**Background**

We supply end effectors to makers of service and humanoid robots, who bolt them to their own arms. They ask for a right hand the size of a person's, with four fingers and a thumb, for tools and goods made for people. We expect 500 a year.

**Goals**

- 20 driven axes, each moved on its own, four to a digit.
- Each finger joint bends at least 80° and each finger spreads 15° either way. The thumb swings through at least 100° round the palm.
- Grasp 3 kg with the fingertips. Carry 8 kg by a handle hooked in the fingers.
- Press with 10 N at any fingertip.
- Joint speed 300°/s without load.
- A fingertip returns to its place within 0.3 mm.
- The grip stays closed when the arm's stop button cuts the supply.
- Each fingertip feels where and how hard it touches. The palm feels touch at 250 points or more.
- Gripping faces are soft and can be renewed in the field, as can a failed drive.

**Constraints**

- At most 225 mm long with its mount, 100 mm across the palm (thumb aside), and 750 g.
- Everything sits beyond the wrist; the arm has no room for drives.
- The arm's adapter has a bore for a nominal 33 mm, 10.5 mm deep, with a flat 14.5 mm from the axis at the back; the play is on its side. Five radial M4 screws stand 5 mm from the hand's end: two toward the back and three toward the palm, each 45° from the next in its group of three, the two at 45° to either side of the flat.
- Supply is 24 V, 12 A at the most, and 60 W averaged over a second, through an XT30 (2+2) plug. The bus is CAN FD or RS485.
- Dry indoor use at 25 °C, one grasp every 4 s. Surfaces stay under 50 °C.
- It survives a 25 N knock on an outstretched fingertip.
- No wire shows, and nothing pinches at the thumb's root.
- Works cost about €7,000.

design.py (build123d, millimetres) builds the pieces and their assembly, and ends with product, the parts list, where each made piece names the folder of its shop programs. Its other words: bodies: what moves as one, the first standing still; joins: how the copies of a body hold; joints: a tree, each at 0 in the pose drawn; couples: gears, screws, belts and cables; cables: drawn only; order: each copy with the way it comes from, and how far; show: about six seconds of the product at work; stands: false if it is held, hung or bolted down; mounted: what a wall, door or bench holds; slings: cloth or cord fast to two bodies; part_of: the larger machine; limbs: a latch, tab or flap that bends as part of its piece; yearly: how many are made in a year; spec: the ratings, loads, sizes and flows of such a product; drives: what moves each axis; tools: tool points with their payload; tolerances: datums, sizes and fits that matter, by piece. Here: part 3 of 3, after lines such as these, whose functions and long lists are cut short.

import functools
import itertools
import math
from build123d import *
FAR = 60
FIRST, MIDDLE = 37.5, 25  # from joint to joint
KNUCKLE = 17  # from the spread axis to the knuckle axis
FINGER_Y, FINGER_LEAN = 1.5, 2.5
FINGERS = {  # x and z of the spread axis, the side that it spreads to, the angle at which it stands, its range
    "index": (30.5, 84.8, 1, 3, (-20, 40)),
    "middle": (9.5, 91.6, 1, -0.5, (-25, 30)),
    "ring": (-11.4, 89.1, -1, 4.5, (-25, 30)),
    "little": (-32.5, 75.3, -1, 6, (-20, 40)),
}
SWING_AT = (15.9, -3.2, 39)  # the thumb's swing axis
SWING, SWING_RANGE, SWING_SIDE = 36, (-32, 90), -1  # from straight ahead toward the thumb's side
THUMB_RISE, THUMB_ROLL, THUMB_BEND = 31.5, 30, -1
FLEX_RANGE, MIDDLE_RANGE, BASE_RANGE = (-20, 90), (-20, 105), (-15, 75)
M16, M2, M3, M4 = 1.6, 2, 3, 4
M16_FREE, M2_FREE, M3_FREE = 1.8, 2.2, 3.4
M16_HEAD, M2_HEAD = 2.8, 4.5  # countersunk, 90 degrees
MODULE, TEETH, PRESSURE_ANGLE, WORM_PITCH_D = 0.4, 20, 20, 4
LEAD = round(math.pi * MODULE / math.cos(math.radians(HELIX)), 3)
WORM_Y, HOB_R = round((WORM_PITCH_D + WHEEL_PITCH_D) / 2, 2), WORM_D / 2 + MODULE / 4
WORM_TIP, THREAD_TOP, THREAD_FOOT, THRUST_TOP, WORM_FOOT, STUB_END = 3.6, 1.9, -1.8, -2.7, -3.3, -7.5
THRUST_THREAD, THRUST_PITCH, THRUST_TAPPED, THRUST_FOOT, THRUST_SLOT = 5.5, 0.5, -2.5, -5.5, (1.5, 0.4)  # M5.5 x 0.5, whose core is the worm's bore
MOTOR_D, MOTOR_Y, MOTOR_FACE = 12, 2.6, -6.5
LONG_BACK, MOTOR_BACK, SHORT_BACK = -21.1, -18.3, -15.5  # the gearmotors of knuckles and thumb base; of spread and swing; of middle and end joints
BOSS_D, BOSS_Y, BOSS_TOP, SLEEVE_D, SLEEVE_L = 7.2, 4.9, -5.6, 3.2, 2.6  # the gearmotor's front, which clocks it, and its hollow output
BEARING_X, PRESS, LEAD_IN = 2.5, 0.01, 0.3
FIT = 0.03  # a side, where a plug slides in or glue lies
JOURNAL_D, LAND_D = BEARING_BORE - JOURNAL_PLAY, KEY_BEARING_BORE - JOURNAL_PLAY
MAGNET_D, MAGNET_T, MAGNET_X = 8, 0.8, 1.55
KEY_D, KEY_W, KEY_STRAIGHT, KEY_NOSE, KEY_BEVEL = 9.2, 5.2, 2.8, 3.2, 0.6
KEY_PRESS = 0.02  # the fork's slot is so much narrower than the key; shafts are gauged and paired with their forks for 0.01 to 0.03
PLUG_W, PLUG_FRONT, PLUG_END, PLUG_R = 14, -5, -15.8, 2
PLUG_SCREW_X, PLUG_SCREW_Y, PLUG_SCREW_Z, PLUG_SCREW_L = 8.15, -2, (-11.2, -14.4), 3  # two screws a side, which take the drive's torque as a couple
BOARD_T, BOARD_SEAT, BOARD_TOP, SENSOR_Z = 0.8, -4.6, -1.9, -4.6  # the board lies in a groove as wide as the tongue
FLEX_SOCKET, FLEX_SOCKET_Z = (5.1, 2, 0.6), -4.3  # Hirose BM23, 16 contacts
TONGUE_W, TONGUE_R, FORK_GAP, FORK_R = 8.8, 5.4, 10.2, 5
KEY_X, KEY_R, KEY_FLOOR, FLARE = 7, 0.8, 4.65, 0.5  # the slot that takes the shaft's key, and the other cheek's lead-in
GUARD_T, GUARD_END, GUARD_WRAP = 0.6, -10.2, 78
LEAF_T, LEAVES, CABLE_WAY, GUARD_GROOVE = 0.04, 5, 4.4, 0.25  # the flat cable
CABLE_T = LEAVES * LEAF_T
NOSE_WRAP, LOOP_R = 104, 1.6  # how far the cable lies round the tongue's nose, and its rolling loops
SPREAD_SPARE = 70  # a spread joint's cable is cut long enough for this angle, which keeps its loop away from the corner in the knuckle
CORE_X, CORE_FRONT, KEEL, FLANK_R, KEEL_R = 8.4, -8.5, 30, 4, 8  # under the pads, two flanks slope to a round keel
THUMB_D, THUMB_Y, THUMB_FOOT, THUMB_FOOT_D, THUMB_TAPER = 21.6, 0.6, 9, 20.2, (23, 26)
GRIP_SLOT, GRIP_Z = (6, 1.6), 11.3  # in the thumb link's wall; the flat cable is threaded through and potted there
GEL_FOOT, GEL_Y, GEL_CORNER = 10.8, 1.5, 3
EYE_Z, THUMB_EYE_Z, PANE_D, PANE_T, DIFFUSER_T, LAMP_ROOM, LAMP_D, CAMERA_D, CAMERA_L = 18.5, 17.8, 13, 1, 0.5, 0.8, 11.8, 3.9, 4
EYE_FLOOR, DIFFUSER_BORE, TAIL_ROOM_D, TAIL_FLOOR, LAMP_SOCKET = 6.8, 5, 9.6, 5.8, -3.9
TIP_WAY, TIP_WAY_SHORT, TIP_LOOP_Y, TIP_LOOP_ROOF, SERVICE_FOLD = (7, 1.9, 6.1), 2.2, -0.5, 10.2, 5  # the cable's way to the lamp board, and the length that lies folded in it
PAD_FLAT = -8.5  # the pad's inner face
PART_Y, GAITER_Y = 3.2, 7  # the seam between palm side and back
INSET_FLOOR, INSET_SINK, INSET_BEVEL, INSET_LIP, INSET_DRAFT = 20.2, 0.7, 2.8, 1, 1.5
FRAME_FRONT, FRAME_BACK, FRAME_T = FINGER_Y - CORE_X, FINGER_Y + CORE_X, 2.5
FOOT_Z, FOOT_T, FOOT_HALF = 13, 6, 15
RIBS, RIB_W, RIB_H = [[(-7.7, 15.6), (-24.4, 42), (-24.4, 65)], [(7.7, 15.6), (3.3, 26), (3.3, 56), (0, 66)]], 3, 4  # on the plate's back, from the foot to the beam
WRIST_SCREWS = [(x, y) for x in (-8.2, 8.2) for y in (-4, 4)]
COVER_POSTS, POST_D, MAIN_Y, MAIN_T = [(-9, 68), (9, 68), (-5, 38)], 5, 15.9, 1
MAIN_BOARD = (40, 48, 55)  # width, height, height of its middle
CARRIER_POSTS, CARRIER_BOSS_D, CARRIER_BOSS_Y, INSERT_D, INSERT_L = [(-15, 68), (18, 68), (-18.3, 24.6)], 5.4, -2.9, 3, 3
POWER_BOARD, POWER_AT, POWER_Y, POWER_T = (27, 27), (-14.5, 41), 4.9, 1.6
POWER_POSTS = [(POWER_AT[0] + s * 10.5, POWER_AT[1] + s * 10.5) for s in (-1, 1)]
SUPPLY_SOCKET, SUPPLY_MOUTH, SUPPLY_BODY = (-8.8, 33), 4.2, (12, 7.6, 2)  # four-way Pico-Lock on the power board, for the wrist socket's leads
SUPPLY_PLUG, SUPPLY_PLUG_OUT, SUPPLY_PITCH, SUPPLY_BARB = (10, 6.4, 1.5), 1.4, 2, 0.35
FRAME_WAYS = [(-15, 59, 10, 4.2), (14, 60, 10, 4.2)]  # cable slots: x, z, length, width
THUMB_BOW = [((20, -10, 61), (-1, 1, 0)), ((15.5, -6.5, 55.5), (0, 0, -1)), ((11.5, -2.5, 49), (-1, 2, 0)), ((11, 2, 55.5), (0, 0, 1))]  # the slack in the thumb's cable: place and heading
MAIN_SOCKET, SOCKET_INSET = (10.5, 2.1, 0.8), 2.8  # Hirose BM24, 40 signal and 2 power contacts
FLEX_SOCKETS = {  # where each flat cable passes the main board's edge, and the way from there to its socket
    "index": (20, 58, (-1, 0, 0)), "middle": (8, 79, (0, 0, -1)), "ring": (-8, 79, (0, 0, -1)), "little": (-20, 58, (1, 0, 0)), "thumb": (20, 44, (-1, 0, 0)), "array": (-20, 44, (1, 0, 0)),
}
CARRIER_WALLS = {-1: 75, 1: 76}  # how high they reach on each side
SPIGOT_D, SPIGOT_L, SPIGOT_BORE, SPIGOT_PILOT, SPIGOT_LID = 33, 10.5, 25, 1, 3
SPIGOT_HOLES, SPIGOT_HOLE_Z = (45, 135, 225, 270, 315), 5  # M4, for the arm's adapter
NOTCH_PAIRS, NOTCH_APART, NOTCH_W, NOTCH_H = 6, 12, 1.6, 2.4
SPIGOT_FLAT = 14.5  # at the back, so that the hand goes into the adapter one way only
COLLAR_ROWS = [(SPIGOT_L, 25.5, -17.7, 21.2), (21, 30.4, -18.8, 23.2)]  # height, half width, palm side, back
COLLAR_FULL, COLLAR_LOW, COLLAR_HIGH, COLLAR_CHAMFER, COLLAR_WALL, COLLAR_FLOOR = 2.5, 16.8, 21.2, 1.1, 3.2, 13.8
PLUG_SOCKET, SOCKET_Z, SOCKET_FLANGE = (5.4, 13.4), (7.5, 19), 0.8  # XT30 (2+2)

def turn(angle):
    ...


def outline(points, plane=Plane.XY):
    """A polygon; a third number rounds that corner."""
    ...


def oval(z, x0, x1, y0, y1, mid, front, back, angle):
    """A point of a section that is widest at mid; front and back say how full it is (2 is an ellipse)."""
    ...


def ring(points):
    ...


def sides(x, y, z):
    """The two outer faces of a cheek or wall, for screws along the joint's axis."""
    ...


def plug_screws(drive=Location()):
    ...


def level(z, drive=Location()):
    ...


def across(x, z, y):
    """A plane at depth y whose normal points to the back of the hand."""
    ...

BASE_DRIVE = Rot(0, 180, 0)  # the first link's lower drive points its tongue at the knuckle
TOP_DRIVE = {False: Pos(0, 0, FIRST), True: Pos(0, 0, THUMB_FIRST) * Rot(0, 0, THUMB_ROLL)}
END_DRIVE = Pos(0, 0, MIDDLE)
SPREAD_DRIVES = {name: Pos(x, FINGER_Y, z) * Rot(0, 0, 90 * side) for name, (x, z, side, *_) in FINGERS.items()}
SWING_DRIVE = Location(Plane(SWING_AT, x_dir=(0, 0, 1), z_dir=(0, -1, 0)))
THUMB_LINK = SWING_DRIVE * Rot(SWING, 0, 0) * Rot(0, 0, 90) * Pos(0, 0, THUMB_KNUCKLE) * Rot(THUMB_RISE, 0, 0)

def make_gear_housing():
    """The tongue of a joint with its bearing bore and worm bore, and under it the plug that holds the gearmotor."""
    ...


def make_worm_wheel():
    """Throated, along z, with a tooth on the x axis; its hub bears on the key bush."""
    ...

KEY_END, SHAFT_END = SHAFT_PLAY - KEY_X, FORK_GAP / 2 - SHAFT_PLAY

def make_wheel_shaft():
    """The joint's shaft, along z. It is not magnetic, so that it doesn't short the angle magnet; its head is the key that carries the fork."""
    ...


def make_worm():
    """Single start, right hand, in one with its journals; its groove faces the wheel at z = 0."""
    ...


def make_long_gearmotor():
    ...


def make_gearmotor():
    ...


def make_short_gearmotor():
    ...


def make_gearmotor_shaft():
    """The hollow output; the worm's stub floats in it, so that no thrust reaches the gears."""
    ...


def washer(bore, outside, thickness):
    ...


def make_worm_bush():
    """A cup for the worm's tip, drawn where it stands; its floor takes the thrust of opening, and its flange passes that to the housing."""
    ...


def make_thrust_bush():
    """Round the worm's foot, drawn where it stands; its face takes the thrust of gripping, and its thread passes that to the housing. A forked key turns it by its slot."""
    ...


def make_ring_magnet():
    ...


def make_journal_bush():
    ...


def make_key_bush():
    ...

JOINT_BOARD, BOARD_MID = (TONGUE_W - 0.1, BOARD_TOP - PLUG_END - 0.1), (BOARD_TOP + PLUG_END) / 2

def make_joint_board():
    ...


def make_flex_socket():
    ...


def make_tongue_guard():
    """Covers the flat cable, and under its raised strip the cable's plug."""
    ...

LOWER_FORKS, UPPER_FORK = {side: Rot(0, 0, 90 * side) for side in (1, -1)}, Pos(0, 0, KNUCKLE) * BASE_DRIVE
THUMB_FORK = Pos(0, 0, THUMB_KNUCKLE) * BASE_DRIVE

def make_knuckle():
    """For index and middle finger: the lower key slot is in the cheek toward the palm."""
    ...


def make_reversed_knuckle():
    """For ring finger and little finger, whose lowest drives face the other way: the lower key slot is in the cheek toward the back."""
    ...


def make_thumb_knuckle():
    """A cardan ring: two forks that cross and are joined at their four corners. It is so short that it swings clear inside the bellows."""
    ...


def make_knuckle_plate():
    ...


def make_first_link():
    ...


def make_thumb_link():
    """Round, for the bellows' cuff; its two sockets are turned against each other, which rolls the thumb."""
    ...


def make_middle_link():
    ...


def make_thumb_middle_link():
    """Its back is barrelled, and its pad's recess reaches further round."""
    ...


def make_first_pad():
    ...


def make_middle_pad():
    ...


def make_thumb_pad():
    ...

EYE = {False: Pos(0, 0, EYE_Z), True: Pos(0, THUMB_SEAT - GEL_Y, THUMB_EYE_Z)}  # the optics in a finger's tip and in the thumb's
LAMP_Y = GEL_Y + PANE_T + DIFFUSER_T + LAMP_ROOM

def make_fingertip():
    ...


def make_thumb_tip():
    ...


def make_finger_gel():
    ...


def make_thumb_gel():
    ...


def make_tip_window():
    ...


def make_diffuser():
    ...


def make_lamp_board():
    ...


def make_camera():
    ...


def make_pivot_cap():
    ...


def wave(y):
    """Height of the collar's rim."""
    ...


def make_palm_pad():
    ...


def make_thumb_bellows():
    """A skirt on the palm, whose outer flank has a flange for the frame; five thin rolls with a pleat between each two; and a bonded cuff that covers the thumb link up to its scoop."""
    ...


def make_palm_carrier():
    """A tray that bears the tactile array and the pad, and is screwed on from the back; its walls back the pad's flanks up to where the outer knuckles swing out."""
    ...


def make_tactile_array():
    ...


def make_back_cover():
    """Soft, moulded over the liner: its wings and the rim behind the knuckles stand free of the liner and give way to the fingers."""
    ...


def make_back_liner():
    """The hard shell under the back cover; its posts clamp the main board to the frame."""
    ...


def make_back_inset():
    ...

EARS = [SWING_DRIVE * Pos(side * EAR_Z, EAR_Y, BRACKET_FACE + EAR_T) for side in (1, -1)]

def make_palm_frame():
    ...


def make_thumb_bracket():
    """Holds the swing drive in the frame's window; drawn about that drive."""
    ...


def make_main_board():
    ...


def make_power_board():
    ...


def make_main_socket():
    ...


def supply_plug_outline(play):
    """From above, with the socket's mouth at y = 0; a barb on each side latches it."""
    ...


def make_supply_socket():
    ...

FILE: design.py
def make_supply_plug():
    with BuildPart() as plug:
        extrude(level(SUPPLY_BODY[2] / 2) * supply_plug_outline(0), amount=SUPPLY_PLUG[2] / 2, both=True)
    return plug.part


# ---------------------------------------------------------------- wrist
def collar_ring(inset, drop=None, z=None):
    """A line round the collar: at a height z, or under the wavy rim by drop."""
    (z0, *low), (z1, *high) = COLLAR_ROWS

    def at(height, angle):
        half, y0, y1 = (a + (b - a) * (height - z0) / (z1 - z0) for a, b in zip(low, high))
        return oval(height, inset - half, half - inset, y0 + inset, y1 - inset, (y0 + y1) / 2, COLLAR_FULL, COLLAR_FULL, angle)

    return ring([at(z if drop is None else wave(at(COLLAR_LOW + 2, a).Y) - drop, a) for a in range(90, 450, 5)])


def socket_section(play, plane):
    with BuildSketch() as sketch:
        RectangleRounded(PLUG_SOCKET[0] + 2 * play, PLUG_SOCKET[1] + 2 * play, 1.6 + play)
    return plane * sketch.sketch


def make_wrist_collar():
    with BuildPart() as collar:
        rings = [collar_ring(0, z=SPIGOT_L), collar_ring(0, COLLAR_CHAMFER), collar_ring(COLLAR_CHAMFER, 0), collar_ring(COLLAR_WALL + 3, 0), collar_ring(COLLAR_WALL + 4, z=COLLAR_FLOOR + 1)]
        add(Solid.make_loft(rings, ruled=True))
        extrude(Face(collar_ring(COLLAR_WALL - 1.2, z=COLLAR_FLOOR)), amount=FAR, dir=(0, 0, 1), mode=Mode.SUBTRACT)
        with BuildSketch(level(FOOT_Z)):
            with Locations((0, FINGER_Y)):
                RectangleRounded(2 * FOOT_HALF + 0.1, 2 * CORE_X + 0.1, 2.05)
        extrude(amount=FAR, mode=Mode.SUBTRACT)
        with BuildSketch(level(SPIGOT_L)):
            Circle(SPIGOT_D / 2 + 0.05)
        extrude(amount=SPIGOT_PILOT, mode=Mode.SUBTRACT)
        extrude(socket_section(0.1, Plane.XY), amount=FAR, mode=Mode.SUBTRACT)
        with Locations(*WRIST_SCREWS):
            Hole(M3_FREE / 2)
    return collar.part


def spigot_holes():
    return [Plane((SPIGOT_D / 2 * c, SPIGOT_D / 2 * s, SPIGOT_HOLE_Z), z_dir=(c, s, 0)) for c, s in map(turn, SPIGOT_HOLES)]


def make_wrist_spigot():
    top, r, bore = SPIGOT_L + SPIGOT_PILOT, SPIGOT_D / 2, SPIGOT_BORE / 2
    with BuildPart() as spigot:
        revolve(outline([(bore + 0.4, 0), (r - 0.4, 0), (r, 0.4), (r, top - 0.3), (r - 0.3, top), (0, top), (0, top - SPIGOT_LID), (bore, top - SPIGOT_LID), (bore, 0.4)], Plane.XZ), Axis.Z)
        with BuildSketch():
            for side in (-1, 1):
                with PolarLocations((r + bore) / 2, NOTCH_PAIRS, side * NOTCH_APART / 2):
                    Rectangle(r - bore + 2, NOTCH_W)
        extrude(amount=NOTCH_H, mode=Mode.SUBTRACT)
        with BuildSketch():
            with Locations((0, SPIGOT_FLAT)):
                Rectangle(SPIGOT_D, r, align=(Align.CENTER, Align.MIN))
        extrude(amount=SPIGOT_L, mode=Mode.SUBTRACT)
        with BuildSketch(*spigot_holes()):
            Circle(M4 / 2)
        extrude(amount=bore - r - 1, mode=Mode.SUBTRACT)
        extrude(socket_section(0.1, Plane.XY), amount=FAR, mode=Mode.SUBTRACT)
        extrude(socket_section(1.1, level(top - SOCKET_FLANGE)), amount=FAR, mode=Mode.SUBTRACT)
        with Locations(*WRIST_SCREWS):
            Hole(M3_FREE / 2)
    return spigot.part


def make_wrist_socket():
    """Two power and two bus contacts; its flange is caught between spigot and collar."""
    low, high = SOCKET_Z
    with BuildPart() as socket:
        extrude(socket_section(0, level(low)), amount=high - low)
        extrude(socket_section(1, level(SPIGOT_L + SPIGOT_PILOT - SOCKET_FLANGE)), amount=SOCKET_FLANGE)
        with BuildSketch(level(low)):
            with Locations((0, -4.2), (0, 0.8)):
                Circle(1.5)
            with Locations((-1, 4.6), (1, 4.6)):
                Circle(0.5)
        extrude(amount=5, mode=Mode.SUBTRACT)
    return socket.part


# ---------------------------------------------------------------- screws
def sunk_screw(d, length, head, key):
    """Its top face lies at z = 0."""
    with BuildPart() as screw:
        revolve(outline([(0, 0), (head / 2, 0), (d / 2, (d - head) / 2), (d / 2, 0.1 * d - length), (0.4 * d, -length), (0, -length)], Plane.XZ), Axis.Z)
        with BuildSketch():
            RegularPolygon(key / 2, 6, major_radius=False)
        extrude(amount=-0.4 * d, mode=Mode.SUBTRACT)
    return screw.part


def cap_screw(d, length, head, key):
    """The face under its head lies at z = 0."""
    with BuildPart() as screw:
        revolve(outline([(0, d), (head / 2 - 0.1 * d, d), (head / 2, 0.9 * d), (head / 2, 0), (d / 2, 0), (d / 2, 0.12 * d - length), (0.38 * d, -length), (0, -length)], Plane.XZ), Axis.Z)
        with BuildSketch(level(d)):
            RegularPolygon(key / 2, 6, major_radius=False)
        extrude(amount=-0.55 * d, mode=Mode.SUBTRACT)
    return screw.part


def make_carrier_insert():
    """Its mouth lies at z = 0."""
    with BuildPart() as insert:
        add(Pos(0, 0, -INSERT_L) * washer(M2, INSERT_D, INSERT_L))
    return insert.part


# ---------------------------------------------------------------- where everything stands
DIGITS = [*FINGERS, "thumb"]
DIGIT_SIDES = {name: FINGERS[name][2] if name in FINGERS else SWING_SIDE for name in DIGITS}
PLAIN, REVERSED = ([n for n, name in enumerate(FINGERS) if DIGIT_SIDES[name] == side] for side in (1, -1))  # the fingers that take each kind of knuckle


def digit_frames(name):
    """A digit's knuckle, first link, middle link and tip, and its four drives, each with the angle and the place of its shaft."""
    thumb, side = name == "thumb", DIGIT_SIDES[name]
    if thumb:
        base, angle, fork, rise, bend = SWING_DRIVE, SWING, THUMB_FORK, THUMB_RISE, THUMB_BEND
    else:
        base, angle, fork, rise, bend = SPREAD_DRIVES[name], FINGERS[name][3], UPPER_FORK, FINGER_LEAN, 0
    knuckle = base * Rot(angle, 0, 0) * Rot(0, 0, -90 * side)
    first = knuckle * Pos(fork.position) * Rot(rise, 0, 0)
    middle = first * TOP_DRIVE[thumb] * Rot(bend, 0, 0)
    tip = middle * END_DRIVE
    return (knuckle, first, middle, tip), [(base, angle, knuckle * LOWER_FORKS[side]), (first * BASE_DRIVE, rise, knuckle * fork), (first * TOP_DRIVE[thumb], bend, middle), (tip, 0, tip)]


KNUCKLES, FIRST_LINKS, MIDDLE_LINKS, TIPS = zip(*(digit_frames(name)[0] for name in DIGITS))
DRIVES, ANGLES, SHAFTS = zip(*(drive for name in DIGITS for drive in digit_frames(name)[1]))
WORMS = [drive * Pos(0, WORM_Y, 0) * Rot(0, 0, -TEETH * angle) for drive, angle in zip(DRIVES, ANGLES)]
ALONG_X = Location(Plane((0, 0, 0), x_dir=(0, 1, 0), z_dir=(1, 0, 0)))
OUTER = [0, 12]  # the spread drives that face the palm's soft edges
GUARDED = [k for k in range(len(DRIVES)) if k % 4 and k != 17] + OUTER  # the tongues that show, and those two
MOTORS = ["Gearmotor", "Long gearmotor", "Short gearmotor", "Short gearmotor"]  # of a digit's four drives
USERS = {kind: [k for k in range(len(DRIVES)) if MOTORS[k % 4] == kind] for kind in MOTORS}
EYES = [tip * EYE[name == "thumb"] for name, tip in zip(DIGITS, TIPS)]


def facing_palm(y, z=0):
    return Location(Plane((0, y, z), x_dir=(1, 0, 0), z_dir=(0, -1, 0)))


MAIN_PLACE = Location(Plane((0, MAIN_Y, MAIN_BOARD[2]), x_dir=(-1, 0, 0), z_dir=(0, 1, 0)))
POWER_PLACE = Pos(POWER_AT[0], 0, 0) * facing_palm(POWER_Y, POWER_AT[1])
SUPPLY_PLACE = Pos(SUPPLY_SOCKET[0], 0, 0) * facing_palm(POWER_Y - POWER_T, SUPPLY_SOCKET[1] - SUPPLY_MOUTH)
JOINT_BOARD_PLACE = Location(Plane((0, BOARD_SEAT - BOARD_T, BOARD_MID), x_dir=(-1, 0, 0), z_dir=(0, 1, 0)))
MAIN_SOCKETS = [Location(across(x + SOCKET_INSET * dx, z + SOCKET_INSET * dz, MAIN_Y + MAIN_T)) * Rot(0, 0, 90 * abs(dx)) for x, z, (dx, _, dz) in FLEX_SOCKETS.values()]

if __name__ == "__main__":
    housing, wheel_shaft, worm_wheel, worm = make_gear_housing(), make_wheel_shaft(), make_worm_wheel(), make_worm()
    long_gearmotor, gearmotor, short_gearmotor, gearmotor_shaft = make_long_gearmotor(), make_gearmotor(), make_short_gearmotor(), make_gearmotor_shaft()
    bush, thrust_bush, magnet, journal_bush, key_bush = make_worm_bush(), make_thrust_bush(), make_ring_magnet(), make_journal_bush(), make_key_bush()
    magnet_side, key_side = sides(BEARING_X, 0, 0)
    joint_board, flex_socket, main_socket = make_joint_board(), make_flex_socket(), make_main_socket()
    guard, knuckle, reversed_knuckle, knuckle_plate = make_tongue_guard(), make_knuckle(), make_reversed_knuckle(), make_knuckle_plate()
    first_link, first_pad, middle_link, middle_pad = make_first_link(), make_first_pad(), make_middle_link(), make_middle_pad()
    fingertip, finger_gel, pivot_cap = make_fingertip(), make_finger_gel(), make_pivot_cap()
    window, diffuser, lamp_board, camera = make_tip_window(), make_diffuser(), make_lamp_board(), make_camera()
    plug_screw, shaft_screw, cover_screw = sunk_screw(M16, PLUG_SCREW_L, M16_HEAD, 0.9), sunk_screw(M2, 6, 4.48, 1.3), sunk_screw(M2, 8, 4.48, 1.3)
    board_screw, carrier_screw, wrist_screw = cap_screw(M2, 5, 3.8, 1.5), cap_screw(M2, 16, 3.8, 1.5), cap_screw(M3, 10, 5.5, 2.5)
    insert = make_carrier_insert()
    assembly = Compound(children=[
        Location() * make_palm_frame(),  # Palm frame-1
        Location() * make_wrist_collar(),  # Wrist collar-1
        Location() * make_wrist_spigot(),  # Wrist spigot-1
        Location() * make_wrist_socket(),  # Wrist socket-1
        Location() * make_palm_carrier(),  # Palm carrier-1
        Location() * make_tactile_array(),  # Tactile array-1
        Location() * make_palm_pad(),  # Palm pad-1
        Location() * make_thumb_bellows(),  # Thumb bellows-1
        Location() * make_back_liner(),  # Back liner-1
        Location() * make_back_cover(),  # Back cover-1
        Location() * make_back_inset(),  # Back inset-1
        SWING_DRIVE * make_thumb_bracket(),  # Thumb bracket-1
        MAIN_PLACE * make_main_board(),  # Main board-1
        POWER_PLACE * make_power_board(),  # Power board-1
        SUPPLY_PLACE * make_supply_socket(),  # Supply socket-1
        SUPPLY_PLACE * make_supply_plug(),  # Supply plug-1
        *[Pos(x, y, SPIGOT_L + SPIGOT_PILOT - SPIGOT_LID) * Rot(180, 0, 0) * wrist_screw for x, y in WRIST_SCREWS],  # Wrist screw
        *[Location(across(x, z, INSET_FLOOR)) * cover_screw for x, z in COVER_POSTS],  # Cover screw
        *[place * main_socket for place in MAIN_SOCKETS],  # Main socket
        *[Location(across(x, z, CARRIER_BOSS_Y)) * insert for x, z in CARRIER_POSTS],  # Carrier insert
        *[Location(across(x, z, FRAME_BACK)) * carrier_screw for x, z in CARRIER_POSTS],  # Carrier screw
        *[Pos(x, 0, 0) * facing_palm(POWER_Y - POWER_T, z) * board_screw for x, z in POWER_POSTS],  # Board screw
        *[ear * board_screw for ear in EARS],  # Bracket screw
        *[drive * housing for drive in DRIVES],  # Gear housing
        *[DRIVES[k] * long_gearmotor for k in USERS["Long gearmotor"]],  # Long gearmotor
        *[WORMS[k] * gearmotor_shaft for k in USERS["Long gearmotor"]],  # Long gearmotor shaft
        *[DRIVES[k] * gearmotor for k in USERS["Gearmotor"]],  # Gearmotor
        *[WORMS[k] * gearmotor_shaft for k in USERS["Gearmotor"]],  # Gearmotor shaft
        *[DRIVES[k] * short_gearmotor for k in USERS["Short gearmotor"]],  # Short gearmotor
        *[WORMS[k] * gearmotor_shaft for k in USERS["Short gearmotor"]],  # Short gearmotor shaft
        *[place * worm for place in WORMS],  # Worm
        *[drive * Pos(0, WORM_Y, 0) * bush for drive in DRIVES],  # Worm bush
        *[drive * Pos(0, WORM_Y, 0) * thrust_bush for drive in DRIVES],  # Thrust bush
        *[shaft * ALONG_X * wheel_shaft for shaft in SHAFTS],  # Wheel shaft
        *[shaft * ALONG_X * worm_wheel for shaft in SHAFTS],  # Worm wheel
        *[shaft * ALONG_X * Pos(0, 0, MAGNET_X) * magnet for shaft in SHAFTS],  # Ring magnet
        *[drive * magnet_side * journal_bush for drive in DRIVES],  # Journal bush
        *[drive * key_side * key_bush for drive in DRIVES],  # Key bush
        *[drive * JOINT_BOARD_PLACE * joint_board for drive in DRIVES],  # Joint board
        *[drive * facing_palm(BOARD_SEAT - BOARD_T, FLEX_SOCKET_Z) * flex_socket for drive in DRIVES],  # Joint socket
        *[seat * plug_screw for drive in DRIVES for seat in plug_screws(drive)],  # Plug screw
        *[shaft * seat * shaft_screw for shaft in SHAFTS for seat in sides(CORE_X, 0, 0)],  # Shaft screw
        *[DRIVES[k] * guard for k in GUARDED],  # Tongue guard
        *[KNUCKLES[n] * knuckle for n in PLAIN],  # Knuckle
        *[KNUCKLES[n] * reversed_knuckle for n in REVERSED],  # Reversed knuckle
        KNUCKLES[4] * make_thumb_knuckle(),  # Thumb knuckle-1
        *[place * seat * knuckle_plate for place in KNUCKLES[:4] for seat in sides(CORE_X, 0, KNUCKLE)],  # Knuckle plate
        *[place * first_link for place in FIRST_LINKS[:4]],  # First link
        *[place * first_pad for place in FIRST_LINKS[:4]],  # First pad
        FIRST_LINKS[4] * make_thumb_link(),  # Thumb link-1
        *[place * middle_link for place in MIDDLE_LINKS[:4]],  # Middle link
        *[place * middle_pad for place in MIDDLE_LINKS[:4]],  # Middle pad
        MIDDLE_LINKS[4] * make_thumb_middle_link(),  # Thumb middle link-1
        MIDDLE_LINKS[4] * make_thumb_pad(),  # Thumb pad-1
        *[place * fingertip for place in TIPS[:4]],  # Fingertip
        *[place * finger_gel for place in TIPS[:4]],  # Finger gel
        TIPS[4] * make_thumb_tip(),  # Thumb tip-1
        TIPS[4] * make_thumb_gel(),  # Thumb gel-1
        *[place * seat * pivot_cap for place in TIPS for seat in sides(CORE_X, 0, 0)],  # Pivot cap
        *[eye * facing_palm(GEL_Y + PANE_T) * window for eye in EYES],  # Tip window
        *[eye * facing_palm(GEL_Y + PANE_T + DIFFUSER_T) * diffuser for eye in EYES],  # Diffuser
        *[eye * facing_palm(LAMP_Y + BOARD_T) * lamp_board for eye in EYES],  # Lamp board
        *[eye * Location(across(0, LAMP_SOCKET, LAMP_Y + BOARD_T)) * flex_socket for eye in EYES],  # Lamp socket
        *[eye * facing_palm(EYE_FLOOR) * camera for eye in EYES],  # Camera
    ])

# ---------------------------------------------------------------- the product
ALLOY, PEARL, SKIN, BRONZE = "aluminium 7075-T6", "#b9bbc2 anodised aluminium", "#b4b6bd plastic", ("phosphor bronze", "bronze")
GEAR_STEEL = "case-hardening steel 16MnCr5"
GEL_SKIN = "#b4b6bd paint"  # a gel is moulded clear; it is plasma-treated, markers and then this opaque silicone skin go on it, and the camera sees them from within

MADE = {
    "Palm frame": (ALLOY, "aluminium"), "Wrist collar": (ALLOY, "aluminium"), "Wrist spigot": (ALLOY, "#7d8190 anodised aluminium"), "Thumb bracket": (ALLOY, "aluminium"),
    "Palm carrier": ("PC-ABS", "black plastic"), "Back liner": ("PC-ABS", "black plastic"), "Back inset": ("PC", "#a9aab0 plastic"),
    "Palm pad": ("silicone", "#bfc0c6 plastic"), "Back cover": ("TPE", "#bfc0c6 plastic"), "Thumb bellows": ("silicone", SKIN),
    "Gear housing": (ALLOY, "#bba89a anodised aluminium"), "Worm": (GEAR_STEEL, "steel"), "Wheel shaft": ("stainless steel 303", "stainless steel"),
    "Worm wheel": (GEAR_STEEL, "blackened steel"), "Worm bush": BRONZE, "Thrust bush": BRONZE, "Journal bush": BRONZE, "Key bush": BRONZE,
    "Tongue guard": ("PA6", "#c4b0a2 plastic"), "Knuckle": (ALLOY, PEARL), "Reversed knuckle": (ALLOY, PEARL), "Thumb knuckle": (ALLOY, PEARL),
    "Knuckle plate": ("PA6", "#b9bbc2 plastic"), "Pivot cap": ("PA6", "#b9bbc2 plastic"),
    "First link": (ALLOY, PEARL), "Thumb link": (ALLOY, PEARL), "Middle link": (ALLOY, PEARL), "Thumb middle link": (ALLOY, PEARL), "Fingertip": (ALLOY, PEARL), "Thumb tip": (ALLOY, PEARL),
    "First pad": ("silicone", SKIN), "Middle pad": ("silicone", SKIN), "Thumb pad": ("silicone", SKIN),  # glued with silicone adhesive over a primer
    "Finger gel": ("silicone", GEL_SKIN), "Thumb gel": ("silicone", GEL_SKIN),  # plasma-treated before the paint, and glued with silicone adhesive over a primer
    "Tip window": ("acrylic", "clear"), "Diffuser": ("acrylic", "white plastic"),
    "Joint board": ("FR4", "black plastic"), "Lamp board": ("FR4", "green plastic"), "Main board": ("FR4", "green plastic"), "Power board": ("FR4", "green plastic"),
}
# No catalogue has a gearmotor that fits a finger: as in other hands with a drive in each joint, a motor maker builds it to order. Its figures are worked out below, not measured.
# Each of its three lengths holds an outer-rotor motor with a stator 9.5 across, two planetary stages, and a spur stage to the hollow output. Stator and gears are as wide as the torque asks:
#   length  stator  gearhead  last gears  rotor at rated torque  air gap  heat    last flanks at rated and peak torque
#   15.5    7       6.2       2.3 wide    2.9 mN m               2.9 kPa  1.5 W   1120 and 1400 MPa
#   12.7    5       5.4       1.7 wide    2.1 mN m               3 kPa    1.3 W   1110 and 1410 MPa
#   9.9     3.2     4.4       1.4 wide    1.5 mN m               3.3 kPa  1.3 W   1030 and 1400 MPa
# All turn 40,000 rpm unloaded on 24 V, which is 5.7 mN m an ampere; the gearhead is 40:1 and passes 73%. Bonded in its housing, a winding runs about 25 K over that at the rated torque, for any time.
# The last stage is case-hardened, module 0.15: a floating pinion of 14 teeth drives the output's 26 through two idlers of 24, which share the load. Its flanks last under 1450 MPa.
GEARMOTOR_KIND = "outer-rotor brushless motor with rotor sensor and 40:1 gearhead, made to order, offset hollow output, 24 V, 1000 rpm unloaded"
LONG_GEARMOTOR = f"{GEARMOTOR_KIND}, 12 x 15.5, 5.9 ohm, 0.085 N m continuous at 0.51 A in the winding, 0.133 N m peak at 0.8 A"
GEARMOTOR = f"{GEARMOTOR_KIND}, 12 x 12.7, 9.8 ohm, 0.062 N m continuous at 0.37 A in the winding, 0.1 N m peak at 0.6 A"
SHORT_GEARMOTOR = f"{GEARMOTOR_KIND}, 12 x 9.9, 19 ohm, 0.044 N m continuous at 0.26 A in the winding, 0.081 N m peak at 0.48 A"
FLEX_PLUG = {"bought": "keyed board socket Hirose BM23FR0.6-16DS, 0.3 A a contact", "material": "PA6", "finish": "black plastic", "grams": 0.01}
pieces = {name: {"folder": name.lower().replace(" ", "_"), "material": material, "finish": finish} for name, (material, finish) in MADE.items()}
pieces["Back cover"]["inside"] = "black paint"  # a flexible paint, on the plasma-treated and primed face
pieces["Thumb bellows"]["flexible"] = True
thrust_thread = lambda male, y, foot, top: [{"male": male, "d": THRUST_THREAD, "pitch": THRUST_PITCH, "from": [0, y, foot], "to": [0, y, top]}]
pieces["Thrust bush"]["threads"], pieces["Gear housing"]["threads"] = thrust_thread(True, 0, THRUST_FOOT, WORM_FOOT), thrust_thread(False, WORM_Y, BOSS_TOP, THRUST_TAPPED)
pieces |= {  # the grams of gearmotor, camera and film are estimates
    "Long gearmotor": {"bought": LONG_GEARMOTOR, "material": "steel", "finish": "blackened steel", "grams": 8.3},
    "Long gearmotor shaft": {"bought": LONG_GEARMOTOR, "material": "steel", "finish": "steel", "grams": 0.12},
    "Gearmotor": {"bought": GEARMOTOR, "material": "steel", "finish": "blackened steel", "grams": 6.8},
    "Gearmotor shaft": {"bought": GEARMOTOR, "material": "steel", "finish": "steel", "grams": 0.12},
    "Short gearmotor": {"bought": SHORT_GEARMOTOR, "material": "steel", "finish": "blackened steel", "grams": 5.3},
    "Short gearmotor shaft": {"bought": SHORT_GEARMOTOR, "material": "steel", "finish": "steel", "grams": 0.12},
    "Ring magnet": {"bought": "ring magnet 8 x 4 x 0.8, N45SH, magnetised across", "material": "steel", "finish": "nickel", "grams": 0.22},
    "Joint socket": FLEX_PLUG, "Lamp socket": FLEX_PLUG,
    "Main socket": {"bought": "keyed board socket Hirose BM24-40DS/2, 5 A a power contact", "material": "PA6", "finish": "black plastic", "grams": 0.03},
    "Camera": {"bought": "wide-angle camera module 3.9 x 4, 320 x 240, 3.3 V, own clock, I2C and serial video output, with flex tail", "material": "PC", "finish": "black plastic", "grams": 0.15},
    "Tactile array": {"bought": "three-axis tactile film, 300 points, 3.3 V, with flex tail", "material": "PET", "finish": "#b8742a plastic", "grams": 2},
    "Wrist socket": {"bought": "panel socket XT30 (2+2), 15 A, with four leads", "material": "PA6", "finish": "black plastic", "grams": 2},
    "Supply socket": {"bought": "keyed board socket Molex Pico-Lock 205338-0004, 6.5 A a contact", "material": "PA6", "finish": "black plastic", "grams": 0.25},
    "Supply plug": {"bought": "keyed four-way plug Molex Pico-Lock 2.0, crimped to the leads", "material": "PA6", "finish": "black plastic", "grams": 0.15},
    "Plug screw": {"bought": "countersunk precision screw M1.6 x 3, head 2.8, hex socket", "material": "steel", "finish": "blackened steel", "grams": 0.06,
                   "threads": [{"male": True, "d": M16, "pitch": 0.35, "from": [0, 0, (M16 - M16_HEAD) / 2], "to": [0, 0, -PLUG_SCREW_L]}]},
    "Shaft screw": {"bought": "ISO10642 M2x6"}, "Carrier screw": {"bought": "ISO4762 M2x16"}, "Carrier insert": {"bought": "INSERT M2x3"}, "Cover screw": {"bought": "ISO10642 M2x8"},
    "Board screw": {"bought": "ISO4762 M2x5"}, "Bracket screw": {"bought": "ISO4762 M2x5"}, "Wrist screw": {"bought": "ISO4762 M3x10"},
}

point = lambda place, *at: [round(v, 3) for v in (place * Pos(*at)).position]
way = lambda place, *along: [round(v, 5) for v in ((place * Pos(*along)).position - place.position).normalized()]
stop = lambda body, place, at, along: [body, point(place, *at), way(place, *along)]
put = lambda copies, place, along, travel, **more: {"put": copies, "from": way(place, *along), "travel": travel, **more}
both = lambda piece, k: [f"{piece}-{2 * k + 1}", f"{piece}-{2 * k + 2}"]
from_both_sides = lambda piece, k, place, travel=8: [put([copy], place, (side, 0, 0), travel) for copy, side in zip(both(piece, k), (1, -1))]
plug_screws_of = lambda k: [f"Plug screw-{4 * k + i}" for i in (1, 2, 3, 4)]
screw_plug = lambda k: [put(plug_screws_of(k)[i::2], DRIVES[k], (side, 0, 0), 8) for i, side in enumerate((1, -1))]
UP, DOWN, PALMWARD, BACKWARD, HERE = (0, 0, 1), (0, 0, -1), (0, -1, 0), (0, 1, 0), Location()

# Torque at a joint: the gearmotor's x 20 teeth x 0.36 for the greased worm and its bushes x 0.94 for the shaft's bushes.
# That is 0.57 N m (0.9 peak) at a knuckle, or 7 N (11) at a straight fingertip; 0.42 (0.67) for spread and swing; and 0.29 (0.54) at a middle joint. The end joints are held lower by their current limit.
# The heat goes through filled epoxy into the gear housing, and on into link or frame. A thermistor beside each gearmotor lowers its current as the housing nears 45 C.
# Worm and wheel are case-hardened and lapped as a pair, and slide at 0.2 m/s at the most. At a knuckle's rated and peak torque the flanks bear 960 and 1220 MPa of the 1450 that they last under, and the roots 200 and 310 of 860.
# At rated torque the thrust bush bears 16 MPa and the worm's tip journal, 1.4 long, 19 MPa. The shaft's bushes bear 9 MPa, and under 25 (220 N) at peak grip with peak spread, of the 40 that they run under.
# Speed without load: 1000 rpm / 20 = 300 degrees a second, so a stroke of 90 degrees takes 0.3 s.
TORQUES, SPEED = [(0.42, 0.67), (0.57, 0.9), (0.29, 0.54), (0.2, 0.3)], 300

# Rails: the arm gives 24 V, 12 A at the most, at the wrist socket, and its stop button cuts that supply. There are no brakes or fans.
# The drivers chop the 24 V, so a drive that pushes at a standstill takes only its winding's heat from the rail: 0.06 A at rated and 0.18 A at peak torque, and 24 W for all twenty at rated torque.
# Under load the controller lowers the speed, to keep a drive under 8 W and a digit under 22 W: the hand takes 115 W (4.8 A) at the peak, for a stroke, and 60 W over any second.
# Power board: the wrist socket's plug (6.5 A), a 5 A fuse, which the arm's 12 A blows, a transistor that blocks reversed leads, and a capacitor and a clamp that take what the motors give back; a pin header (four 3 A pins a pole) leads on.
# Main board: 3.3 V, 3 A for itself, the lamps, the cameras and the array; controller, CAN FD and RS485 drivers; for each digit a socket with 5 A contacts, behind a 1.5 A fuse on 24 V and a 0.1 A switch on 3.3 V; a socket for the array.
# Each digit has a serial bus, a video line and a branch of an I2C switch of its own, so one camera can be set, cut off or started again alone. The controller works the frames out to forces, and sends only those to the arm.
# Joint board: a 45 V, 1.5 A driver, the angle sensor, the thermistor, a controller and their 3.3 V converter. The gearmotor's six-core tail (three phases, rotor sensor) is soldered to it, and the two are changed as one.
# A digit's flat cable is five loose leaves, 4 wide, with 9 um rolled copper in the middle of each. Two carry 24 V and two its return: 0.065 mm2 a pole, which warm by 2 K at the digit's 0.92 A and by 6 K at the fuse's 1.5 A.
# The fifth carries the bus, I2C, the video line, and 3.3 V with a ground of its own, which meets the motors' only on the main board; it alone goes on into the fingertip.
# At each hinge it rolls in a loop of R1.6, which runs clear over the whole range and strains the inner leaf's copper by just under 0.3%. The camera's tail is soldered to the lamp board.
# The thumb's cable forks at its main plug: one branch goes to the swing drive, and the other hangs in a slack bow over the knuckle, inside the bellows.
# That bow is 50 long, and needs 43 at the most with a turn of R3. It is potted in the frame's slot and in the grip in the thumb link's wall, so no pull reaches the base drive's plug.
FLEX, LEAF, LIFT = {"d": CABLE_T, "finish": "black plastic"}, {"d": LEAF_T, "finish": "black plastic"}, CABLE_T / 2 + FIT
FLEX_Y, PLUG_Y = -TONGUE_R - LIFT, -TONGUE_R - FLEX_SOCKET[2] - LIFT
round_nose = lambda body, place, r, angle, sense=1: stop(body, place, (0, -r * turn(angle)[0], r * turn(angle)[1]), (0, sense * turn(angle)[1], sense * turn(angle)[0]))


def over_hinge(held, turned, k, high):
    """From a joint board's socket round the tongue's nose, and back through a loop to the next link's roof. With the joint closed, the loop has rolled up to the guard's end."""
    drive, inner = DRIVES[k], TONGUE_R + LIFT
    outer = inner + 2 * LOOP_R
    at = GUARD_WRAP + (high - ANGLES[k]) * outer / (outer + inner)
    wrap = min(at, NOSE_WRAP)
    loop = drive * Rot(-wrap, 0, 0) * Pos(0, 0, inner * math.radians(at - wrap))
    return [stop(held, drive, (0, PLUG_Y, FLEX_SOCKET_Z), UP), stop(held, drive, (0, PLUG_Y, FLEX_SOCKET_Z + 1.2), UP), *[round_nose(held, drive, inner, wrap * part) for part in (0, 1 / 3, 2 / 3)],
            stop(held, loop, (0, -inner, 0), UP), stop(turned, loop, (0, -inner - LOOP_R, LOOP_R), PALMWARD), stop(turned, loop, (0, -outer, 0), DOWN)]


def up_to_socket(body, drive):
    """Up the back of a joint board."""
    return [stop(body, drive, (0, y, z), UP) for y, z in ((FLEX_Y, PLUG_END + 1), (FLEX_Y, GUARD_END), (FLEX_Y, FLEX_SOCKET_Z - 2), (PLUG_Y, FLEX_SOCKET_Z - 0.8))]


def backward(stops):
    return [[body, at, [-v for v in along]] for body, at, along in reversed(stops)]


def over_thumb_knuckle(link, drive):
    """From the base drive's socket out through the grip in the link's wall, and in a slack bow over the knuckle to the frame's cable slot."""
    (slot_x, slot_z, *_), (edge_x, socket_z, _) = FRAME_WAYS[1], FLEX_SOCKETS["thumb"]
    return [*(stop(link, drive, (0, PLUG_Y, z), DOWN) for z in (FLEX_SOCKET_Z, LOOP_R - GRIP_Z)), *(stop(link, drive, (0, y, -GRIP_Z), PALMWARD) for y in (PLUG_Y - LOOP_R, THUMB_Y - THUMB_FOOT_D / 2)),
            *(stop("palm", HERE, *bow) for bow in THUMB_BOW), stop("palm", HERE, (slot_x + 2, FRAME_BACK - 1, slot_z), BACKWARD),
            stop("palm", HERE, (edge_x, FRAME_BACK + 4, slot_z - 6), DOWN), *to_main_board("thumb", socket_z + 4.5)]


def to_main_board(name, height=None):
    """Round the board's edge to a socket on its back."""
    x, z, along = FLEX_SOCKETS[name]
    edge, inward = Vector(x, MAIN_Y + MAIN_T, height or z), Vector(along)
    return [stop("palm", HERE, edge - inward * 1.2 - Vector(0, MAIN_T, 0), BACKWARD), stop("palm", HERE, edge + inward * SOCKET_INSET + Vector(0, MAIN_SOCKET[2] + LIFT, 0), along)]


# All screws go in with thread locker: the cover's and the carrier's with a dry patch, since a liquid one cracks PC-ABS. Worms and shafts run in molybdenum grease, which the closed cheeks of the forks keep in.
# The thrust bush is screwed up to the worm and turned back 7 degrees for END_PLAY. The key bush is picked by its length for the shaft's end play.
# The shaft's bushes cure on the shaft, which lines them up, with the backlash gauged at the tightest place of the stroke.
# The angle is read on the joint's shaft and each place is neared from one side, so the worm seats the shaft the same way, and backlash and bush play don't count in the repeatability.
# The steel wheel turns with the magnet and leaves about 14 mT of radial and 5 mT of tangential field at the sensor; each joint is calibrated over its stroke, and the rotor sensor counts the fine steps.
# A digit's flat cable is drawn through each link before its drives go in, and plugged in before the guard goes on; but for a finger's middle joint, that is done with the drive still in front of its socket.
# The camera is bonded and soldered to its lamp board on the bench. The cable is plugged on with that board in front of its seat, and its spare length folds up behind as the board goes in.
# Each fork is pressed over its key in a vice jig, with 650 N at the most, which the key bush bears; the key's tapered nose leads it in.
# A drive is the spare part: two shaft screws, four plug screws and the flat cable's plug free it, and the same jig draws the fork off; a pad or cuff that covers the screws is renewed.
# Glue is retaining compound on worm bush, magnet and the shaft's bushes, heat-conducting epoxy on motor and joint board, and clear epoxy on the optics.
# The silicone pads, the gels and the bellows' cuff are bonded with a neutral-cure (alkoxy) silicone adhesive, over a silicone primer on the anodised metal; the cables' beads are of the same neutral grade.
bodies, joints, joins, couples, drives, cables, order, tools = {"palm": []}, [], [], [], [], [], [], []
for n, digit in enumerate(DIGITS):
    thumb, number = digit == "thumb", n + 1
    links = ["palm", *(f"{digit} {link}" for link in ("knuckle", "first link", "middle link", "tip"))]
    names = [f"{digit} {axis}" for axis in (("swing", "base", "middle", "end") if thumb else ("spread", "knuckle", "middle", "end"))]
    ranges = [SWING_RANGE, BASE_RANGE, FLEX_RANGE, FLEX_RANGE] if thumb else [FINGERS[digit][4], FLEX_RANGE, MIDDLE_RANGE, FLEX_RANGE]
    if thumb:
        knuckle, first, middle, middle_pad, tip, gel = (f"Thumb {piece}-1" for piece in ("knuckle", "link", "middle link", "pad", "tip", "gel"))
    else:
        knuckle = f"Knuckle-{PLAIN.index(n) + 1}" if n in PLAIN else f"Reversed knuckle-{REVERSED.index(n) + 1}"
        first, middle, middle_pad, tip, gel = (f"{piece}-{number}" for piece in ("First link", "Middle link", "Middle pad", "Fingertip", "Finger gel"))
    caps = both("Pivot cap", n)
    first_pad, plates = ([], []) if thumb else ([f"First pad-{number}"], both("Knuckle plate", n))
    camera, lamps, lamp_socket, *panes = (f"{piece}-{number}" for piece in ("Camera", "Lamp board", "Lamp socket", "Diffuser", "Tip window"))
    bodies |= dict(zip(links[1:], ([knuckle, *plates], [first, *first_pad], [middle, middle_pad], [tip, gel, *caps, camera, lamps, lamp_socket, *panes])))
    joins += [[copy, on, "glue"] for on, copies in ((knuckle, plates), (first, first_pad), (middle, [middle_pad]), (tip, [gel, *caps, camera, lamps, *panes])) for copy in copies]
    joins += [[lamp_socket, lamps, "solder"], [camera, lamps, "glue"]]
    tools.append({"on": gel, "at": point(EYES[n], 0, CORE_FRONT, 0), "payload_kg": 3 / 5})  # five tips share the rated grasp of 3 kg

    for j, (name, (low, high), (rated, peak)) in enumerate(zip(names, ranges, TORQUES)):
        k = 4 * n + j
        drive, held, turned = DRIVES[k], links[(0, 2, 2, 3)[j]], links[(1, 1, 3, 4)[j]]
        housing, worm, bush, thrust_bush, shaft, wheel, magnet, board, socket = (
            f"{piece}-{k + 1}" for piece in ("Gear housing", "Worm", "Worm bush", "Thrust bush", "Wheel shaft", "Worm wheel", "Ring magnet", "Joint board", "Joint socket"))
        kind, back = MOTORS[j], (MOTOR_BACK, LONG_BACK, SHORT_BACK, SHORT_BACK)[j]
        motor, spindle = (f"{piece}-{USERS[kind].index(k) + 1}" for piece in (kind, f"{kind} shaft"))
        journal_bush, key_bush = (f"{piece}-{k + 1}" for piece in ("Journal bush", "Key bush"))
        guard = [f"Tongue guard-{GUARDED.index(k) + 1}"] if k in GUARDED else []
        bodies[held] += [housing, motor, bush, thrust_bush, board, socket, *guard, journal_bush, key_bush, *plug_screws_of(k)]
        bodies[turned] += [shaft, wheel, magnet, *both("Shaft screw", k)]
        bodies[f"{name} worm"] = [spindle, worm]
        joins += [[wheel, shaft, "press"], [shaft, (knuckle, knuckle, middle, tip)[j], "press"]]
        joins += [[copy, housing, "glue"] for copy in (journal_bush, key_bush, bush, motor, board, *guard)] + [[magnet, shaft, "glue"], [socket, board, "solder"]]
        joints += [{"name": name, "type": "hinge", "on": links[j], "moves": links[j + 1], "at": point(drive, 0, 0, 0), "axis": way(drive, -1 if j == 1 else 1, 0, 0), "range": [low - ANGLES[k], high - ANGLES[k]]},
                   {"name": f"{name} worm", "type": "hinge", "on": held, "moves": f"{name} worm", "at": point(WORMS[k], 0, 0, 0), "axis": way(drive, *UP)}]
        couples.append({"follows": f"{name} worm", "drive": name, "ratio": -TEETH, "between": [worm, wheel]})
        drives.append({"joint": name, "by": [motor, spindle], "rated": rated, "peak": peak, "speed": SPEED})
        tail = [(MOTOR_Y - MOTOR_D / 2, back + 0.6, PALMWARD), (BOARD_SEAT, PLUG_END - 0.2, PALMWARD), (FLEX_Y, PLUG_END + 0.4, UP), (FLEX_Y, PLUG_END + 1.2, UP)]
        cables.append({**LEAF, "through": [stop(held, drive, (0, y, z), along) for y, z, along in tail]})
        order += [
            {"group": f"{name} shaft", "steps": [{"put": [shaft]}, *[put([copy], SHAFTS[k], (1, 0, 0), 11) for copy in (key_bush, wheel, magnet)]]},
            {"group": f"{name} board", "steps": [{"put": [board]}, put([socket], drive, PALMWARD, 3)]},
            {"group": f"{name} drive", "steps": [
                {"put": [housing]}, put([bush], drive, DOWN, 21), put([f"@{name} shaft"], SHAFTS[k], (-1, 0, 0), 13), put([journal_bush], SHAFTS[k], (1, 0, 0), 8),
                put([worm], drive, DOWN, 21, lead=LEAD, at=point(WORMS[k], 0, 0, 0)), put([thrust_bush], drive, DOWN, 14), put([motor, spindle], drive, DOWN, 12),
                put([f"@{name} board"], drive, PALMWARD, 5), *([put(guard, drive, PALMWARD, 8)] if guard and (thumb or j != 2) else [])]}]

    # The digit is put together outward from its first link; the thumb gets its outer links once the bellows is on.
    k = 4 * n
    late_guard = {"put": [f"Tongue guard-{GUARDED.index(k + 2) + 1}"], "path": [list(Vector(point(DRIVES[k + 2], 0, y, 0.25)) - DRIVES[k + 2].position) for y in (0, -10)]}
    plug_in = lambda j: [put([f"@{names[j]} drive"], DRIVES[k + j], UP, 25), *screw_plug(k + j)]
    screwed = lambda j: from_both_sides("Shaft screw", k + j, SHAFTS[k + j])
    outer_links = [put([f"@{digit} middle link"], MIDDLE_LINKS[n], UP, 14), *screwed(2), put([middle_pad], MIDDLE_LINKS[n], PALMWARD, 16),
                   put([tip], TIPS[n], UP, 14), *screwed(3), *from_both_sides("Pivot cap", n, TIPS[n], 4), *[put([copy], TIPS[n], PALMWARD, 20) for copy in (f"@{digit} eye", *panes, gel)]]
    order += [
        {"group": f"{digit} eye", "steps": [{"put": [lamps]}, put([lamp_socket], TIPS[n], BACKWARD, 3), put([camera], TIPS[n], BACKWARD, 5)]},
        {"group": f"{digit} middle link", "steps": [{"put": [middle]}, *plug_in(3)]},
        {"group": digit, "steps": [
            {"put": [first]}, *plug_in(1), *plug_in(2), *([] if thumb else [late_guard, put(first_pad, FIRST_LINKS[n], PALMWARD, 16), *outer_links]),
            put([knuckle], KNUCKLES[n], DOWN, 16), *screwed(1), *(from_both_sides("Knuckle plate", n, KNUCKLES[n], 4) if plates else []),
            put([f"@{names[0]} drive"], KNUCKLES[n], DOWN, 16), *screwed(0),
            *([put(["Thumb bracket-1"], SWING_DRIVE, DOWN, 14), *screw_plug(k)] if thumb else [])]}]

    # The flat cable, from the main board to the fingertip. In the knuckle's web its leaves turn a flat corner from one loop to the next
    base, root = DRIVES[k], Vector(point(DRIVES[k], 0, PLUG_Y, FLEX_SOCKET_Z))
    if thumb:
        lead = [*backward(up_to_socket("palm", base)), *to_main_board(digit, SWING_AT[2] + 1)]
    elif k in OUTER:
        side, (x, _, z) = FINGERS[digit][2], point(base, 0, FLEX_Y, PLUG_END + CABLE_WAY / 2)
        lead = [*backward(up_to_socket("palm", base)[1:]), stop("palm", HERE, (x, FINGER_Y + CABLE_WAY, z), BACKWARD), stop("palm", HERE, (x, FRAME_BACK, z), BACKWARD),
                stop("palm", HERE, (side * (RIB_W - RIBS[0][-1][0]), FRAME_BACK + RIB_H + 0.4, FLEX_SOCKETS[digit][1] + 3), (-side, 0, -0.5)), *to_main_board(digit)]
    else:
        lead = [stop("palm", HERE, root, BACKWARD), stop("palm", HERE, (root.X, FRAME_BACK + 1, root.Z), BACKWARD), *to_main_board(digit)]
    hinges = [over_hinge(links[(0, 2, 2, 3)[j]], links[(1, 1, 3, 4)[j]], k + j, ranges[j][1] if j else SPREAD_SPARE) for j in range(4)]
    behind_lamps, foot = LAMP_Y + BOARD_T + LIFT, -CAMERA_D / 2 - SERVICE_FOLD - 0.6
    fold = [stop(links[4], EYES[n], (0, TIP_WAY[2] - 0.15 - 0.3 * i, foot + z), along) for i, along in enumerate((UP, DOWN)) for z in (0, SERVICE_FOLD)[::along[2]]]
    runs = [
        lead,
        over_thumb_knuckle(links[2], DRIVES[k + 1]) if thumb else hinges[0] + [stop(links[1], KNUCKLES[n], (0, 0, KNUCKLE / 2), (DIGIT_SIDES[digit], 1, 0))] + backward(hinges[1]),
        backward(up_to_socket(links[2], DRIVES[k + 1])) + up_to_socket(links[2], DRIVES[k + 2]),
        hinges[2] + [stop(links[3], MIDDLE_LINKS[n], (0, y, MIDDLE + PLUG_END - 0.2), PALMWARD) for y in (0, BOARD_SEAT)] + up_to_socket(links[3], DRIVES[k + 3]),
    ]
    in_tip = [
        hinges[3] + [stop(links[4], TIPS[n], (0, TIP_WAY[1] + 0.2, TIP_LOOP_ROOF - 0.5), BACKWARD), *fold, stop(links[4], EYES[n], (0, LAMP_Y + BOARD_T + FLEX_SOCKET[2] + LEAF_T, foot), UP),
                     stop(links[4], EYES[n], (0, LAMP_Y + BOARD_T + FLEX_SOCKET[2] + LEAF_T, LAMP_SOCKET), UP)],
        [stop(links[4], EYES[n], (0, behind_lamps, CAMERA_D - 0.3), DOWN), stop(links[4], EYES[n], (0, TAIL_FLOOR - 0.3, CAMERA_D / 2), DOWN)],
    ]
    cables += [{**FLEX, "through": run} for run in runs] + [{**LEAF, "through": run} for run in in_tip]

WIRES = [("red", 1.3, -4.2), ("black", 1.3, 0.8), ("yellow", 0.8, 3.6), ("green", 0.8, 4.8)]  # colour, size, and place on the wrist socket
for k, (colour, d, y) in enumerate(WIRES):
    x, face = SUPPLY_SOCKET[0] + SUPPLY_PITCH * (k - 1.5), POWER_Y - POWER_T - SUPPLY_BODY[2] / 2
    cables.append({"d": d, "finish": f"{colour} plastic", "through": [stop("palm", HERE, (0, y, SOCKET_Z[1]), UP), stop("palm", HERE, (x / 2, (y + face) / 2 - 1, 23.5), (x, 0, 4)),
                                                                      stop("palm", HERE, (x, face, SUPPLY_SOCKET[1] - SUPPLY_MOUTH - SUPPLY_PLUG_OUT), UP)]})
x, z = FRAME_WAYS[0][:2]
cables.append({**LEAF, "through": [stop("palm", HERE, (x, PAD_FLAT, z), BACKWARD), stop("palm", HERE, (x, FRAME_BACK + 1, z), BACKWARD), stop("palm", HERE, (-21.5, FRAME_BACK + 3, z - 7), DOWN), *to_main_board("array")]})

# Pad and bellows are buttoned to the loose carrier, where each stud's tail can be pulled. They come off with it and the array, once its three screws are out, the flange is unbuttoned and the cuff is cut free.
# The flange's studs are pulled through the frame from the back, and the inserts are pressed in hot. The cuff is turned back, and rolled onto its adhesive once the carrier is screwed on.
every = lambda piece, count: [f"{piece}-{k + 1}" for k in range(count)]
joins += [[copy, "Palm carrier-1", join] for join, copies in (("glue", ["Tactile array-1"]), ("snap", ["Palm pad-1", "Thumb bellows-1"]), ("press", every("Carrier insert", 3))) for copy in copies]
joins += [[copy, "Main board-1", "solder"] for copy in every("Main socket", 6)] + [["Supply socket-1", "Power board-1", "solder"], ["Supply plug-1", "Supply socket-1", "snap"]]
joins += [["Thumb bellows-1", "Palm frame-1", "snap"], ["Thumb bellows-1", "Thumb link-1", "glue"], ["Back cover-1", "Back liner-1", "overmould"], ["Back inset-1", "Back liner-1", "glue"]]
order += [{"group": "power board", "steps": [{"put": ["Power board-1"]}, put(["Supply socket-1"], HERE, PALMWARD, 4)]},
          {"put": ["Palm frame-1"]}, put(["@power board"], HERE, PALMWARD, 15), put(every("Board screw", 2), HERE, PALMWARD, 15)]
for n in reversed(range(len(FINGERS))):
    order += [put([f"@{DIGITS[n]}"], HERE, UP, 130), *screw_plug(4 * n)]
order += [
    put(["@thumb"], HERE, PALMWARD, 30), put(every("Bracket screw", 2), HERE, PALMWARD, 20),
    put(["Wrist collar-1"], HERE, DOWN, 12), put(["Wrist socket-1"], HERE, DOWN, 12), put(["Wrist spigot-1"], HERE, DOWN, 8), put(every("Wrist screw", 4), HERE, DOWN, 20),
    {"put": ["Supply plug-1"], "path": [[0, 0, -6], [0, -20, 0]]},
    {"group": "front", "steps": [{"put": ["Palm carrier-1"]}, put(every("Carrier insert", 3), HERE, BACKWARD, 5), *[put([copy], HERE, PALMWARD, 20) for copy in ("Tactile array-1", "Palm pad-1", "Thumb bellows-1")]]},
    {"put": ["@front"], "path": [[0, -12, 0], list(Vector(0, -12, 0) + Vector(way(THUMB_LINK, *UP)) * FAR)]}, put(every("Carrier screw", 3), HERE, BACKWARD, 20), *outer_links,
    # The main board goes onto its pilots and the pin header, and all six flat cables are plugged in from the back before that is closed.
    {"group": "main board", "steps": [{"put": ["Main board-1"]}, put(every("Main socket", 6), HERE, BACKWARD, 3)]}, put(["@main board"], HERE, BACKWARD, 12),
    {"group": "back", "steps": [{"put": ["Back liner-1"]}, put(["Back cover-1"], HERE, BACKWARD, 25)]},
    put(["@back"], HERE, BACKWARD, 25), put(every("Cover screw", 3), HERE, BACKWARD, 12), put(["Back inset-1"], HERE, BACKWARD, 8),
]

# Each range is that of the joint alone: the controller keeps neighbouring fingers, and the thumb and the palm, from meeting.
LIP_X = 35
LIPS = {  # the piece, the side, x and z of the root, and from where to where in y
    f"{digit} {where} lip": (piece, side, x, root, span) for digit, side, x, root in (("index", 1, 42, 78), ("little", -1, -44, CARRIER_WALLS[-1] + 0.5))
    for where, piece, span in (("front", "Palm pad-1", (PAD_FLAT + 0.1, PART_Y)), ("rear", "Back cover-1", (PART_Y, FAR)))
}
curl = lambda digits, knuckle, middle, end: {f"{digit} {axis}": angle for digit in digits for axis, angle in (("knuckle", knuckle), ("middle", middle), ("end", end))}
fan = lambda *angles: {f"{digit} spread": angle for digit, angle in zip(FINGERS, angles)}
lips = lambda angle: dict.fromkeys(LIPS, angle)
thumb_at = lambda *angles: {f"thumb {axis}": angle for axis, angle in zip(("swing", "base", "middle", "end"), angles)}

def keyed(*shafts, seat=()):
    """The faces of a fork that take a shaft's two ends and its key's flats; they are finished in one holding, and gauged."""
    flank = lambda shaft, side: point(shaft, -KEY_X + 1.3, side * (KEY_W - KEY_PRESS) / 2, 0)
    features = [{"at": point(shaft, x, 0, 2.5), "place": END_BAND} for shaft in shafts for x in (-KEY_X, FORK_GAP / 2)]
    features += [{"at": flank(shaft, side), "place": KEY_BAND} for shaft in shafts for side in (1, -1)]
    return {"general": "ISO 2768-mK", "datums": [*seat, flank(shafts[0], 1), features[0]["at"]], "features": features}


KEY_BAND, END_BAND = 0.012, 0.028
tolerances = {
    **dict.fromkeys(("Middle link", "Thumb middle link"), keyed(HERE, seat=[point(END_DRIVE, 0, MOTOR_Y + MOTOR_D / 2, PLUG_END)])),
    **dict.fromkeys(("Fingertip", "Thumb tip"), {key: value for key, value in keyed(HERE).items() if key != "datums"}),
    "Knuckle": keyed(LOWER_FORKS[1], UPPER_FORK), "Reversed knuckle": keyed(LOWER_FORKS[-1], UPPER_FORK), "Thumb knuckle": keyed(LOWER_FORKS[SWING_SIDE], THUMB_FORK),
    "Wheel shaft": {"general": "ISO 2768-mK", "datums": [[1.4, 0, KEY_END], [LAND_D / 2, 0, -BEARING_X]],
                    "features": [*({"at": [1.4, 0, z], "place": END_BAND} for z in (KEY_END, SHAFT_END)), *({"at": [side * KEY_W / 2, 0, -KEY_X + 1.3], "place": KEY_BAND} for side in (1, -1))]},
}
product = {
    "name": "Dexterous robot hand, 20 axes, right", "yearly": 500,
    "pieces": pieces, "bodies": bodies, "joins": joins, "joints": joints, "couples": couples,
    "drives": drives, "tools": tools, "cables": cables, "order": order, "tolerances": tolerances,
    "limbs": [{"name": name, "of": piece, "box": [[min(side * LIP_X, side * FAR), front, root], [max(side * LIP_X, side * FAR), back, 2 * FAR]],
               "at": [x, 0, root], "axis": [0, side, 0], "range": [0, 50]} for name, (piece, side, x, root, (front, back)) in LIPS.items()],
    # The bellows' skirt is fast to the palm, its cuff is bonded to the thumb link, and its pleats unfold as they follow the thumb
    "slings": [["Thumb bellows-1", "palm", "thumb first link"]],
    "stands": False, "mounted": ["Wrist spigot-1"], "part_of": "robot arm",
    "show": [
        {"move": curl(FINGERS, 18, 0, 0), "seconds": 0.3}, {"move": fan(8, 4, 1, 5) | lips(7), "seconds": 0.5}, {"move": fan(0, 0, 0, 0) | lips(0), "seconds": 0.4},
        {"move": curl(FINGERS, 0, 0, 0) | curl(["index"], 46, 46, 26) | thumb_at(-13, 7, 12, 18), "seconds": 1.1},
        {"move": curl(["index"], 0, 0, 0) | thumb_at(0, 0, 0, 0), "seconds": 0.8},
        {"move": curl(FINGERS, 45, 85, 55) | thumb_at(5, 0, 15, 45), "seconds": 1.5},
        {"move": curl(FINGERS, 0, 0, 0) | thumb_at(0, 0, 0, 0), "seconds": 1.3},
    ],
    "spec": {"grams": 630, "size": [None, None, 200], "volts": 24, "watts": 60, "mates": [["Wrist spigot-1", "M4"]],
             "loads": [{"on": "Palm frame-1", "newtons": 80, "way": [0, 1, 0], "at": [0, FINGER_Y, 80]},  # the rated lift of 8 kg
                       {"on": "Fingertip-2", "newtons": 10, "way": [0, 1, 0], "at": point(EYES[1], 0, GEL_Y, 0)}]},  # a finger's full force
}
